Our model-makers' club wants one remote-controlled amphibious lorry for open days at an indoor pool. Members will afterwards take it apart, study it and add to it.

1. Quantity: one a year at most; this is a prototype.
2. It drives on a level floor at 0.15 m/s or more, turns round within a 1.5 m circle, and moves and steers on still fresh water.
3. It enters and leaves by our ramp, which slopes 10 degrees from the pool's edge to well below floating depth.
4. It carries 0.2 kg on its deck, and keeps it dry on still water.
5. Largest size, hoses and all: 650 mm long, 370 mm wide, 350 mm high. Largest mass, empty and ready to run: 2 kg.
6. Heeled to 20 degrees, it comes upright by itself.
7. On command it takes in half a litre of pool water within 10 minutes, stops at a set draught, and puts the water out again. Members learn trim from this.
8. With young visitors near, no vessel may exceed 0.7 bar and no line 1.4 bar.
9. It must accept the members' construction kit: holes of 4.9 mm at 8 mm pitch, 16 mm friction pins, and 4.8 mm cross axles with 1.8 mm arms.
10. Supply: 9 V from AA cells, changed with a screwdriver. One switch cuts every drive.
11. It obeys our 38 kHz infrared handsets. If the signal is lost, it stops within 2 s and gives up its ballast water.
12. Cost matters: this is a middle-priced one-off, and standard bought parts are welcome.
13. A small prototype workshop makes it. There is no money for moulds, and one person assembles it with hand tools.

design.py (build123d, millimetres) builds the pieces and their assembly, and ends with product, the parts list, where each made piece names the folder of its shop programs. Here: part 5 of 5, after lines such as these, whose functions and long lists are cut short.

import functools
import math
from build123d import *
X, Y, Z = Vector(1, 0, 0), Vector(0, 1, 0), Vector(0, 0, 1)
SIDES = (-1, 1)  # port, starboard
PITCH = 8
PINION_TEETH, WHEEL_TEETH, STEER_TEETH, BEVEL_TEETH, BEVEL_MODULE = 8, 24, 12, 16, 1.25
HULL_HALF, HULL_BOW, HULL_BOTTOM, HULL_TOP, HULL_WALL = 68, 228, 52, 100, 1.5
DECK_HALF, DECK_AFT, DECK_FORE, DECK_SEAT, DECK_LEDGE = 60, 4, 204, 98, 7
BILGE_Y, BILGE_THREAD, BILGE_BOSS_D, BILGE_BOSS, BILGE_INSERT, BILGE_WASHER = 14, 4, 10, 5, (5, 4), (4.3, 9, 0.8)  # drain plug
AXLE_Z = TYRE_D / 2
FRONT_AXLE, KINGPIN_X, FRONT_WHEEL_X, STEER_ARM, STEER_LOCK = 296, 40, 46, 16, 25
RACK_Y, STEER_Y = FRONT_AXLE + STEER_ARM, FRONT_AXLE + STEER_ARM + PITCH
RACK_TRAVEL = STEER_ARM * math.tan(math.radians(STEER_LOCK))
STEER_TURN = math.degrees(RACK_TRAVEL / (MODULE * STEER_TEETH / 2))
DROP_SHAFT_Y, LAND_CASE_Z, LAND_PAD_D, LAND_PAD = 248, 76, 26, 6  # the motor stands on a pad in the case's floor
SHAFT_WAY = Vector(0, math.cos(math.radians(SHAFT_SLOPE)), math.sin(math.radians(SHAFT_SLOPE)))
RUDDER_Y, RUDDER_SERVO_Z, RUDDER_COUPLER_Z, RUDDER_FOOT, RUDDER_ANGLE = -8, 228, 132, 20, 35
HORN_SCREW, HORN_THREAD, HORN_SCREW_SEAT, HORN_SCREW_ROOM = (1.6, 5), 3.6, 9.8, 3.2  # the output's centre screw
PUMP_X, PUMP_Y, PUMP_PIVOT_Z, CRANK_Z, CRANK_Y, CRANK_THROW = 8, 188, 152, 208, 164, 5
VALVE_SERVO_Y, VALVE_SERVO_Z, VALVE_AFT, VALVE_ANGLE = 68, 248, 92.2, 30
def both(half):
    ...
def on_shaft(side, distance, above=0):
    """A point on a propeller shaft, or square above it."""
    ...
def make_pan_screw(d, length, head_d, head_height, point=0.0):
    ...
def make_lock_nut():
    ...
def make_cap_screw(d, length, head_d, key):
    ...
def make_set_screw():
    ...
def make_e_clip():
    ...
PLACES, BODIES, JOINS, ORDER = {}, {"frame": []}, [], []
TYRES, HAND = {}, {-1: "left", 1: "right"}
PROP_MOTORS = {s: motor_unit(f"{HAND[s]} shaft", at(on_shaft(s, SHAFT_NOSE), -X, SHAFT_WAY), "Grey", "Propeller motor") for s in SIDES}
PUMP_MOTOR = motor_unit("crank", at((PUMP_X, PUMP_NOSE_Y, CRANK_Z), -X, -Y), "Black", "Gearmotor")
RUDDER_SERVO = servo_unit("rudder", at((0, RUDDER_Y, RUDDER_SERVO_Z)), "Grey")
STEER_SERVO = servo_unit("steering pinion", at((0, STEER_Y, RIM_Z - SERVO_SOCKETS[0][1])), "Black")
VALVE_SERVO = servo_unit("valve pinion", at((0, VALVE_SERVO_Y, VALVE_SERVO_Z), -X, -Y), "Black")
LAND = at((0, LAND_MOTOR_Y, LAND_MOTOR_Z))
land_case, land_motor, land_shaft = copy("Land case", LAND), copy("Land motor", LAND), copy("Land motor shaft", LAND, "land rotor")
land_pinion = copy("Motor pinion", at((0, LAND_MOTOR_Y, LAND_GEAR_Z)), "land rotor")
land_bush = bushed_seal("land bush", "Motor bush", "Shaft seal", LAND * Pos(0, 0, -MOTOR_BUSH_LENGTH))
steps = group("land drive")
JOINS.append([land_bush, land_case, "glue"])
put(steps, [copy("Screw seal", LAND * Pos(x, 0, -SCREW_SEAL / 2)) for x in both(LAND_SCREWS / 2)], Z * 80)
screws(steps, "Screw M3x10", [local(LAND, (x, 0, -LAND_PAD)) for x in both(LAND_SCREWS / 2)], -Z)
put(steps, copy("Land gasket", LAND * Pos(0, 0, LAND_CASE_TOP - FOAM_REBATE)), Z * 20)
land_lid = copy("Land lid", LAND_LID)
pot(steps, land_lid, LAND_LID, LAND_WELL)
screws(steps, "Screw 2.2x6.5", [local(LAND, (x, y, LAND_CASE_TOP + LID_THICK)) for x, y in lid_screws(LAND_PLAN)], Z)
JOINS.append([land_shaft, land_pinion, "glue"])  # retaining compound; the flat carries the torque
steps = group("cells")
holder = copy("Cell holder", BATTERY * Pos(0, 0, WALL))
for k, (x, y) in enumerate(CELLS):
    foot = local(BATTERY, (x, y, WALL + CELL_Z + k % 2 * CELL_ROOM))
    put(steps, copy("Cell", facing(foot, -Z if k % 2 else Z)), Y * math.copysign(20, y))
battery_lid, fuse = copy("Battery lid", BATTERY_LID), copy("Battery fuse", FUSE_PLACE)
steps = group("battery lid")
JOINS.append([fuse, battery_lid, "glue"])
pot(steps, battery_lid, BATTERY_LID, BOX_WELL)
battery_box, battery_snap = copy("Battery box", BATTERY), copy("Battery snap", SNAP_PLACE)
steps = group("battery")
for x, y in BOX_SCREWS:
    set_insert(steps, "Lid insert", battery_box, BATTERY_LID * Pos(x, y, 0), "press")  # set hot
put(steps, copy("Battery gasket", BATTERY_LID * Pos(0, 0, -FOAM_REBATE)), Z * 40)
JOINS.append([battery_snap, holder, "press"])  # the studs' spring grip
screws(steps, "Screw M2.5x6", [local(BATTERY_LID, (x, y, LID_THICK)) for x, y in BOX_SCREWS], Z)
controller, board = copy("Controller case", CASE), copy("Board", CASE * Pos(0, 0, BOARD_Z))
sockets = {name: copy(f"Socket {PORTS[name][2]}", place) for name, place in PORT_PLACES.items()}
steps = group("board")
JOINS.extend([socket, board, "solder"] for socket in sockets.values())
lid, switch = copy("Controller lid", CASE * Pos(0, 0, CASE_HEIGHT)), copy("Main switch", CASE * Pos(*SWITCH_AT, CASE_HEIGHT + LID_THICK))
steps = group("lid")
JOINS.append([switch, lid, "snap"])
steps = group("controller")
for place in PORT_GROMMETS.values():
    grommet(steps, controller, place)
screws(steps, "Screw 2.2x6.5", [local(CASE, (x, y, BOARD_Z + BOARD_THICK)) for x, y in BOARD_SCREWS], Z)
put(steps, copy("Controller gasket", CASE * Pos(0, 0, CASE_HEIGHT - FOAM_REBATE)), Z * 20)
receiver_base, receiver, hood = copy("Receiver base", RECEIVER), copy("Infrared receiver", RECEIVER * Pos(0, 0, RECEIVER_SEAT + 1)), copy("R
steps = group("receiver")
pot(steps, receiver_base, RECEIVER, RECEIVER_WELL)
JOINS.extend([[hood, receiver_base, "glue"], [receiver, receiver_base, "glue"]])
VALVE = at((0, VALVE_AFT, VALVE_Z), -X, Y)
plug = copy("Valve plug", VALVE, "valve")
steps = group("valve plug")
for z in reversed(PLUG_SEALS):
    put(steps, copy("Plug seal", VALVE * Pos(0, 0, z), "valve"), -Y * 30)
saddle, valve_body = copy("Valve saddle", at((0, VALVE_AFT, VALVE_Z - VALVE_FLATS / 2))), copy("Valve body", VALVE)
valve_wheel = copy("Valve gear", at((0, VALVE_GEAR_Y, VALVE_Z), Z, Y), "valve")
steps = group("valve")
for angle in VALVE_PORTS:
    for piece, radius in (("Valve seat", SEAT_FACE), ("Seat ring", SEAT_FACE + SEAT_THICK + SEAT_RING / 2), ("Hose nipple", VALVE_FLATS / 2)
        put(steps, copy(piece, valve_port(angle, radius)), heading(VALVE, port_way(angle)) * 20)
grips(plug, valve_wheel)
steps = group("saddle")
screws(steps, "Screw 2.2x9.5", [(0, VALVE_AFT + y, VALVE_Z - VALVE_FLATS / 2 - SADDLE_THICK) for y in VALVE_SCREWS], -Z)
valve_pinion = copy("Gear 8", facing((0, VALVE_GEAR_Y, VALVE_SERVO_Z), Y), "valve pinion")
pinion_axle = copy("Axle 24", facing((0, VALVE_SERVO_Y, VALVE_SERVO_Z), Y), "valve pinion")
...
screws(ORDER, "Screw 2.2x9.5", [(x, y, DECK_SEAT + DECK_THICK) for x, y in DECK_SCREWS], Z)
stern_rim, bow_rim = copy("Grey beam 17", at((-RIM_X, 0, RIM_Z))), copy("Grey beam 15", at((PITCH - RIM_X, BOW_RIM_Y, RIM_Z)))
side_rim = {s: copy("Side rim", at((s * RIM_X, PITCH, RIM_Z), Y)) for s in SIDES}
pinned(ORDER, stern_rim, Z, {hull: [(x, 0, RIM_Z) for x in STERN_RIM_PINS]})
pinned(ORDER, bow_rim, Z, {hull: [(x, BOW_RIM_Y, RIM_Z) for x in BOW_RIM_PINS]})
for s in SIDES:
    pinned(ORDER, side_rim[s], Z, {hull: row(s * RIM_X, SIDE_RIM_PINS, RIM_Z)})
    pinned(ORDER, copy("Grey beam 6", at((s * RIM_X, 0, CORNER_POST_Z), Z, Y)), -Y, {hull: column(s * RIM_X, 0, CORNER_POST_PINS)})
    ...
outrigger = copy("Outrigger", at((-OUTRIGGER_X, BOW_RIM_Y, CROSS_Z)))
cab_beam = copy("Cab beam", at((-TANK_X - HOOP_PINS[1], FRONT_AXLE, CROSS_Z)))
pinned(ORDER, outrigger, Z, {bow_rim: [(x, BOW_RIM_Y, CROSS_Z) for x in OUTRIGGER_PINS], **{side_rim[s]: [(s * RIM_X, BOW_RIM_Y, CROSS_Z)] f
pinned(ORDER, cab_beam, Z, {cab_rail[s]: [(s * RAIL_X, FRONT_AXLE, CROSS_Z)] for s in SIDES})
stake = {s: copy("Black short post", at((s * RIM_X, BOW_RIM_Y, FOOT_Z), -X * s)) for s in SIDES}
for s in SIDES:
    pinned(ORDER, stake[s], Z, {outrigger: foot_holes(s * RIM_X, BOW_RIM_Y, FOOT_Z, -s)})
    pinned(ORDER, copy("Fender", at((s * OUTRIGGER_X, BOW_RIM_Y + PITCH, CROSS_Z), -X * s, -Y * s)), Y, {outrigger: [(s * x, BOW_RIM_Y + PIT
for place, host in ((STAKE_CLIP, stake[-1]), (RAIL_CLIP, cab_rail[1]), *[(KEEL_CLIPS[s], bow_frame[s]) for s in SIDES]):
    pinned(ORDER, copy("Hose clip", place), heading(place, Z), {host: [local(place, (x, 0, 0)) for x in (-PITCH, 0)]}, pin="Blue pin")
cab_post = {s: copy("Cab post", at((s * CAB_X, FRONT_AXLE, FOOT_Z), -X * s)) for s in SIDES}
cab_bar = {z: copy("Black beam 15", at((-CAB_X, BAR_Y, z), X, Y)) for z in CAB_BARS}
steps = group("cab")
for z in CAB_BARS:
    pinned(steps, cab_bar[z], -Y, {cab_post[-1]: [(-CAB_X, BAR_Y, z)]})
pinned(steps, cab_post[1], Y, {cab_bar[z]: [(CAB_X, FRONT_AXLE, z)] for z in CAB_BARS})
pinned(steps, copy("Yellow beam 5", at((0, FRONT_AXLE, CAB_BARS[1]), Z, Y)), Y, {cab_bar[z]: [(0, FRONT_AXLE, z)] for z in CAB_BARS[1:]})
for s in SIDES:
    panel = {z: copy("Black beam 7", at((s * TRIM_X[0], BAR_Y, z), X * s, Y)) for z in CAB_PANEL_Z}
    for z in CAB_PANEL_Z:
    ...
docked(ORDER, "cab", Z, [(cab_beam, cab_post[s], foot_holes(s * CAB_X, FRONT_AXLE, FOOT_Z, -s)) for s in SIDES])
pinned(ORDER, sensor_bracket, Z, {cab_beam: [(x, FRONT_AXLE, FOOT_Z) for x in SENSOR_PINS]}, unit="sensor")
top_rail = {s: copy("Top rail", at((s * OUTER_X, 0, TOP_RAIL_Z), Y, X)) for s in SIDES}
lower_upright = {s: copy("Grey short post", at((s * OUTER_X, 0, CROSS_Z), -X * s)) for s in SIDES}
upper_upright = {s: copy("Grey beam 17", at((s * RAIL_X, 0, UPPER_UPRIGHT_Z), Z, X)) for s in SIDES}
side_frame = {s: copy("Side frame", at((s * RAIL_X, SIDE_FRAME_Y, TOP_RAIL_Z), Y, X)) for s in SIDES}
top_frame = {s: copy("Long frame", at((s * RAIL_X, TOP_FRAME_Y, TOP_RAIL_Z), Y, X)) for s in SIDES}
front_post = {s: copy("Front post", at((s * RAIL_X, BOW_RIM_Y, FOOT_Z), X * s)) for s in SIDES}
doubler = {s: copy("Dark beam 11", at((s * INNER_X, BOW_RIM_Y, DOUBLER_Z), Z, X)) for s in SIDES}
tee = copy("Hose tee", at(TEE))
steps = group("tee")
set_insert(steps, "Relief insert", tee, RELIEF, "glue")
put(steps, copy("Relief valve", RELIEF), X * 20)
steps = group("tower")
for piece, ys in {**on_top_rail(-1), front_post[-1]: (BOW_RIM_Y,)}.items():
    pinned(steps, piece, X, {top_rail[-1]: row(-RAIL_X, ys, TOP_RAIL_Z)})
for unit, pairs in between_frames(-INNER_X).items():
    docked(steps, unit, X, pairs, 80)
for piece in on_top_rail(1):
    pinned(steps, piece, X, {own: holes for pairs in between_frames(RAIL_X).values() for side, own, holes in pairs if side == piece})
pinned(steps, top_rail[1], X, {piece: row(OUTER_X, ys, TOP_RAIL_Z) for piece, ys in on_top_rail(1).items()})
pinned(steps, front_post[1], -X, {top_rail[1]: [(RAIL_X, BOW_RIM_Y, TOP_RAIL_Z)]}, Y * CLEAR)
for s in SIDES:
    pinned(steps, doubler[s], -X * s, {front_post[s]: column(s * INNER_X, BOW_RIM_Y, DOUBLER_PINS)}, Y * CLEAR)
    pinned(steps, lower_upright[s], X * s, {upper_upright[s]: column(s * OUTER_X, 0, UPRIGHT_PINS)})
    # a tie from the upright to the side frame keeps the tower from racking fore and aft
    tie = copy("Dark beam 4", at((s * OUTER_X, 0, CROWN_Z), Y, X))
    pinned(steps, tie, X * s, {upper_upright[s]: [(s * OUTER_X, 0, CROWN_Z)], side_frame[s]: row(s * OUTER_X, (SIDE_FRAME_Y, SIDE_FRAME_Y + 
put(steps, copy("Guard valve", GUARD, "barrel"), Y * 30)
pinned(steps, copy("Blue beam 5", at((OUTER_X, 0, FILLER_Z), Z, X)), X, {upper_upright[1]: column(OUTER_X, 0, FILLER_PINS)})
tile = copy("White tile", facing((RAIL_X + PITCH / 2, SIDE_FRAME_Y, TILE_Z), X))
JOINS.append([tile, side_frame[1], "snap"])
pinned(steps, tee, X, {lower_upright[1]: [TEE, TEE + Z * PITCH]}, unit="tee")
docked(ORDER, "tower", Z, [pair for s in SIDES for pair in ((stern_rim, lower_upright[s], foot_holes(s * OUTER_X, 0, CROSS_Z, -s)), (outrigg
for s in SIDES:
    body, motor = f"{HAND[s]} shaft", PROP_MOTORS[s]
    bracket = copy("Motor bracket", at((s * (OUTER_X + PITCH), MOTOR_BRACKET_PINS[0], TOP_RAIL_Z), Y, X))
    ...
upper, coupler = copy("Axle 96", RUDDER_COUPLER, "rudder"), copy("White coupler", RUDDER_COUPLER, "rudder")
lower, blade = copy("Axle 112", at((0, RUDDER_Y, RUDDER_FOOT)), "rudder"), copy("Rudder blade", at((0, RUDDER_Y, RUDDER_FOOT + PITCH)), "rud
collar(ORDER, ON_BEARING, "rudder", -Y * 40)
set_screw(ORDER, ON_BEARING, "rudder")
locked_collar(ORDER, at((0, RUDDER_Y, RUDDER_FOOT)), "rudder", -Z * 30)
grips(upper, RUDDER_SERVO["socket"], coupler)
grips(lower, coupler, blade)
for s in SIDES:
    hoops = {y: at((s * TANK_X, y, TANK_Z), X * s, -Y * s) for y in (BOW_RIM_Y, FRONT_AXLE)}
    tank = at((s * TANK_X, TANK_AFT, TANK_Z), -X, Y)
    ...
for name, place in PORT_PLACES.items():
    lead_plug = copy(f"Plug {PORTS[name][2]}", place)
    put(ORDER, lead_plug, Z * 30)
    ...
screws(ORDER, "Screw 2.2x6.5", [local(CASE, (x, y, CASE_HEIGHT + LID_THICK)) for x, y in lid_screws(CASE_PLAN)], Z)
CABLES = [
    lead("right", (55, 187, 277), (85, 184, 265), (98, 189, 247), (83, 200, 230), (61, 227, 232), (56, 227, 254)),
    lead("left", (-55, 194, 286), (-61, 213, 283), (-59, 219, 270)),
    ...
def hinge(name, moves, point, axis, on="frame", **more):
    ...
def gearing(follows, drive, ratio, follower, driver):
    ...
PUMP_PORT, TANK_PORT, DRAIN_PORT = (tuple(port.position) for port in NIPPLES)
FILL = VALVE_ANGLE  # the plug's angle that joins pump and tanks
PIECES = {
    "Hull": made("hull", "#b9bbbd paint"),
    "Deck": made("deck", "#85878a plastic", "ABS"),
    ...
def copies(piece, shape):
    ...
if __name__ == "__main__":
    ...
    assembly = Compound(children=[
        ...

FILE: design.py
        *copies("Screw M3x16", make_pan_screw(3, 16, 5.6, 2.4)),  # Screw M3x16
        *copies("Screw M4x6", make_pan_screw(BILGE_THREAD, 6, 8, 3.1)),  # Screw M4x6
        *copies("Screw M1.6x5", make_cap_screw(*HORN_SCREW, 3, 1.5)),  # Screw M1.6x5
        *copies("Set screw", make_set_screw()),  # Set screw
        *copies("Lock nut M3", make_lock_nut()),  # Lock nut M3
        *copies("E-clip", make_e_clip()),  # E-clip
    ])

    product = {
        "name": "Amphibious kit robot",
        "yearly": 1,
        "pieces": PIECES,
        "bodies": BODIES,
        "joins": JOINS,
        "joints": [
            *[hinge(f"{HAND[s]} propeller", f"{HAND[s]} shaft", on_shaft(s, 0), SHAFT_WAY) for s in SIDES],
            hinge("rudder", "rudder", (0, RUDDER_Y, RUDDER_COUPLER_Z), Z, range=both(RUDDER_ANGLE)),
            hinge("land drive", "middle axle", (0, MIDDLE_AXLE, AXLE_Z), X),
            hinge("last axle", "last axle", (0, LAST_AXLE, AXLE_Z), X),
            hinge("link shaft", "link shaft", (0, LAST_AXLE, AXLE_Z), Y),
            hinge("long shaft", "long shaft", (0, MIDDLE_AXLE, AXLE_Z), Y),
            hinge("drop shaft", "drop shaft", (0, DROP_SHAFT_Y, AXLE_Z), Z),
            hinge("land rotor", "land rotor", LAND.position, Z),
            hinge("steering", "steering pinion", (0, STEER_Y, AXLE_Z + PITCH), Z, range=both(math.floor(STEER_TURN))),
            {"name": "rack", "type": "slide", "on": "frame", "moves": "rack", "at": (0, RACK_Y, AXLE_Z + PITCH), "axis": tuple(X), "range": both(RACK_TRAVEL)},
            *[hinge(f"{HAND[s]} kingpin", f"{HAND[s]} knuckle", (s * KINGPIN_X, FRONT_AXLE, AXLE_Z), Z, range=both(STEER_LOCK)) for s in SIDES],
            *[hinge(f"{HAND[s]} front wheel", f"{HAND[s]} front wheel", (s * FRONT_WHEEL_X, FRONT_AXLE, AXLE_Z), X, on=f"{HAND[s]} knuckle") for s in SIDES],
            hinge("pump", "crank", (PUMP_X, CRANK_Y, CRANK_Z), Y),
            hinge("barrel", "barrel", PIVOT, Y, range=both(7)),
            {"name": "plunger", "type": "slide", "on": "barrel", "moves": "plunger", "at": tuple(EYE), "axis": tuple(Z), "range": (-2 * CRANK_THROW, 0)},
            hinge("valve", "valve", VALVE.position, Y, range=both(VALVE_ANGLE)),
            hinge("valve pinion", "valve pinion", (0, VALVE_SERVO_Y, VALVE_SERVO_Z), Y, range=both(VALVE_ANGLE * WHEEL_TEETH / PINION_TEETH)),
        ],
        "loops": [
            *[{"between": [f"{HAND[s]} knuckle", "rack"], "type": "slot", "at": (s * KINGPIN_X, RACK_Y, AXLE_Z), "axis": tuple(Z), "along": tuple(Y)} for s in SIDES],
            {"between": ["plunger", "crank"], "at": tuple(EYE), "axis": tuple(Y)},
        ],
        "couples": [
            gearing("link shaft", "land drive", 1, shaft_bevels["link shaft", MIDDLE_AXLE], axle_bevel["middle axle"]),
            gearing("last axle", "link shaft", 1, axle_bevel["last axle"], shaft_bevels["link shaft", LAST_AXLE]),
            gearing("long shaft", "land drive", -1, shaft_bevels["long shaft", MIDDLE_AXLE], axle_bevel["middle axle"]),
            gearing("drop shaft", "long shaft", 1, drop_bevel, shaft_bevels["long shaft", DROP_SHAFT_Y]),
            gearing("land rotor", "drop shaft", -WHEEL_TEETH / PINION_TEETH, land_pinion, drop_gear),
            gearing("rack", "steering", RACK_TRAVEL / STEER_TURN, rack, steer_pinion),
            gearing("valve pinion", "valve", -WHEEL_TEETH / PINION_TEETH, valve_pinion, valve_wheel),
        ],
        "stops": [{"joint": "rack", "at": s * RACK_TRAVEL, "between": [rack, bridge]} for s in SIDES],
        "drives": [  # a motor's peak is its torque at the bridge's current limit
            *[{"joint": f"{HAND[s]} propeller", "by": PROP_MOTORS[s]["by"], "rated": 0.007, "peak": 0.008, "speed": 16800} for s in SIDES],
            {"joint": "rudder", "by": RUDDER_SERVO["by"], "rated": 0.05, "peak": 0.16, "speed": 400},
            {"joint": "land drive", "by": [land_motor, land_shaft], "rated": 0.35, "peak": 0.45, "speed": 438},
            {"joint": "steering", "by": STEER_SERVO["by"], "rated": 0.05, "peak": 0.16, "speed": 400},
            {"joint": "pump", "by": PUMP_MOTOR["by"], "rated": 0.07, "peak": 0.087, "speed": 1200},
            {"joint": "valve", "by": VALVE_SERVO["by"], "rated": 0.13, "peak": 0.42, "speed": 133},
        ],
        "rolls": {"along": tuple(Y), "wheels": [["land drive", TYRES["middle axle"][0]], ["last axle", TYRES["last axle"][0]], *[[f"{HAND[s]} front wheel", *TYRES[f"{HAND[s]} front wheel"]] for s in SIDES]], "driven_by": "land drive"},
        "tools": [{"on": deck, "at": (0, (DECK_AFT + DECK_FORE) / 2, HULL_TOP), "payload_kg": 0.2}],
        "balances": True,  # it swims
        "cables": CABLES,
        "order": ORDER,
        "show": [
            {"move": {"land drive": -540, "steering": 60}, "seconds": 1.3},
            {"move": {"land drive": -1080, "steering": -60}, "seconds": 1.3},
            {"move": {"steering": 0, "valve": FILL}, "seconds": 0.5},
            {"move": {"pump": 1080}, "seconds": 1},
            {"move": {"valve": 0, "left propeller": -3600, "right propeller": 3600, "rudder": RUDDER_ANGLE}, "seconds": 1.1, "steady": True},
            {"move": {"valve": -FILL, "left propeller": -7200, "right propeller": 7200, "rudder": -RUDDER_ANGLE}, "seconds": 1.1, "steady": True},
        ],
        "spec": {
            "grams": 1400,
            "volts": 9,
            "flows": [
                {"of": "water", "bar": 1.4, "in": PUMP_PORT, "out": TANK_PORT, "open": {"valve": FILL}, "shut": {"valve": 0}, "bore": 1},
                {"of": "water", "bar": 0.7, "in": TANK_PORT, "out": DRAIN_PORT, "open": {"valve": -FILL}, "shut": {"valve": 0}, "bore": 1},
            ],
        },
    }
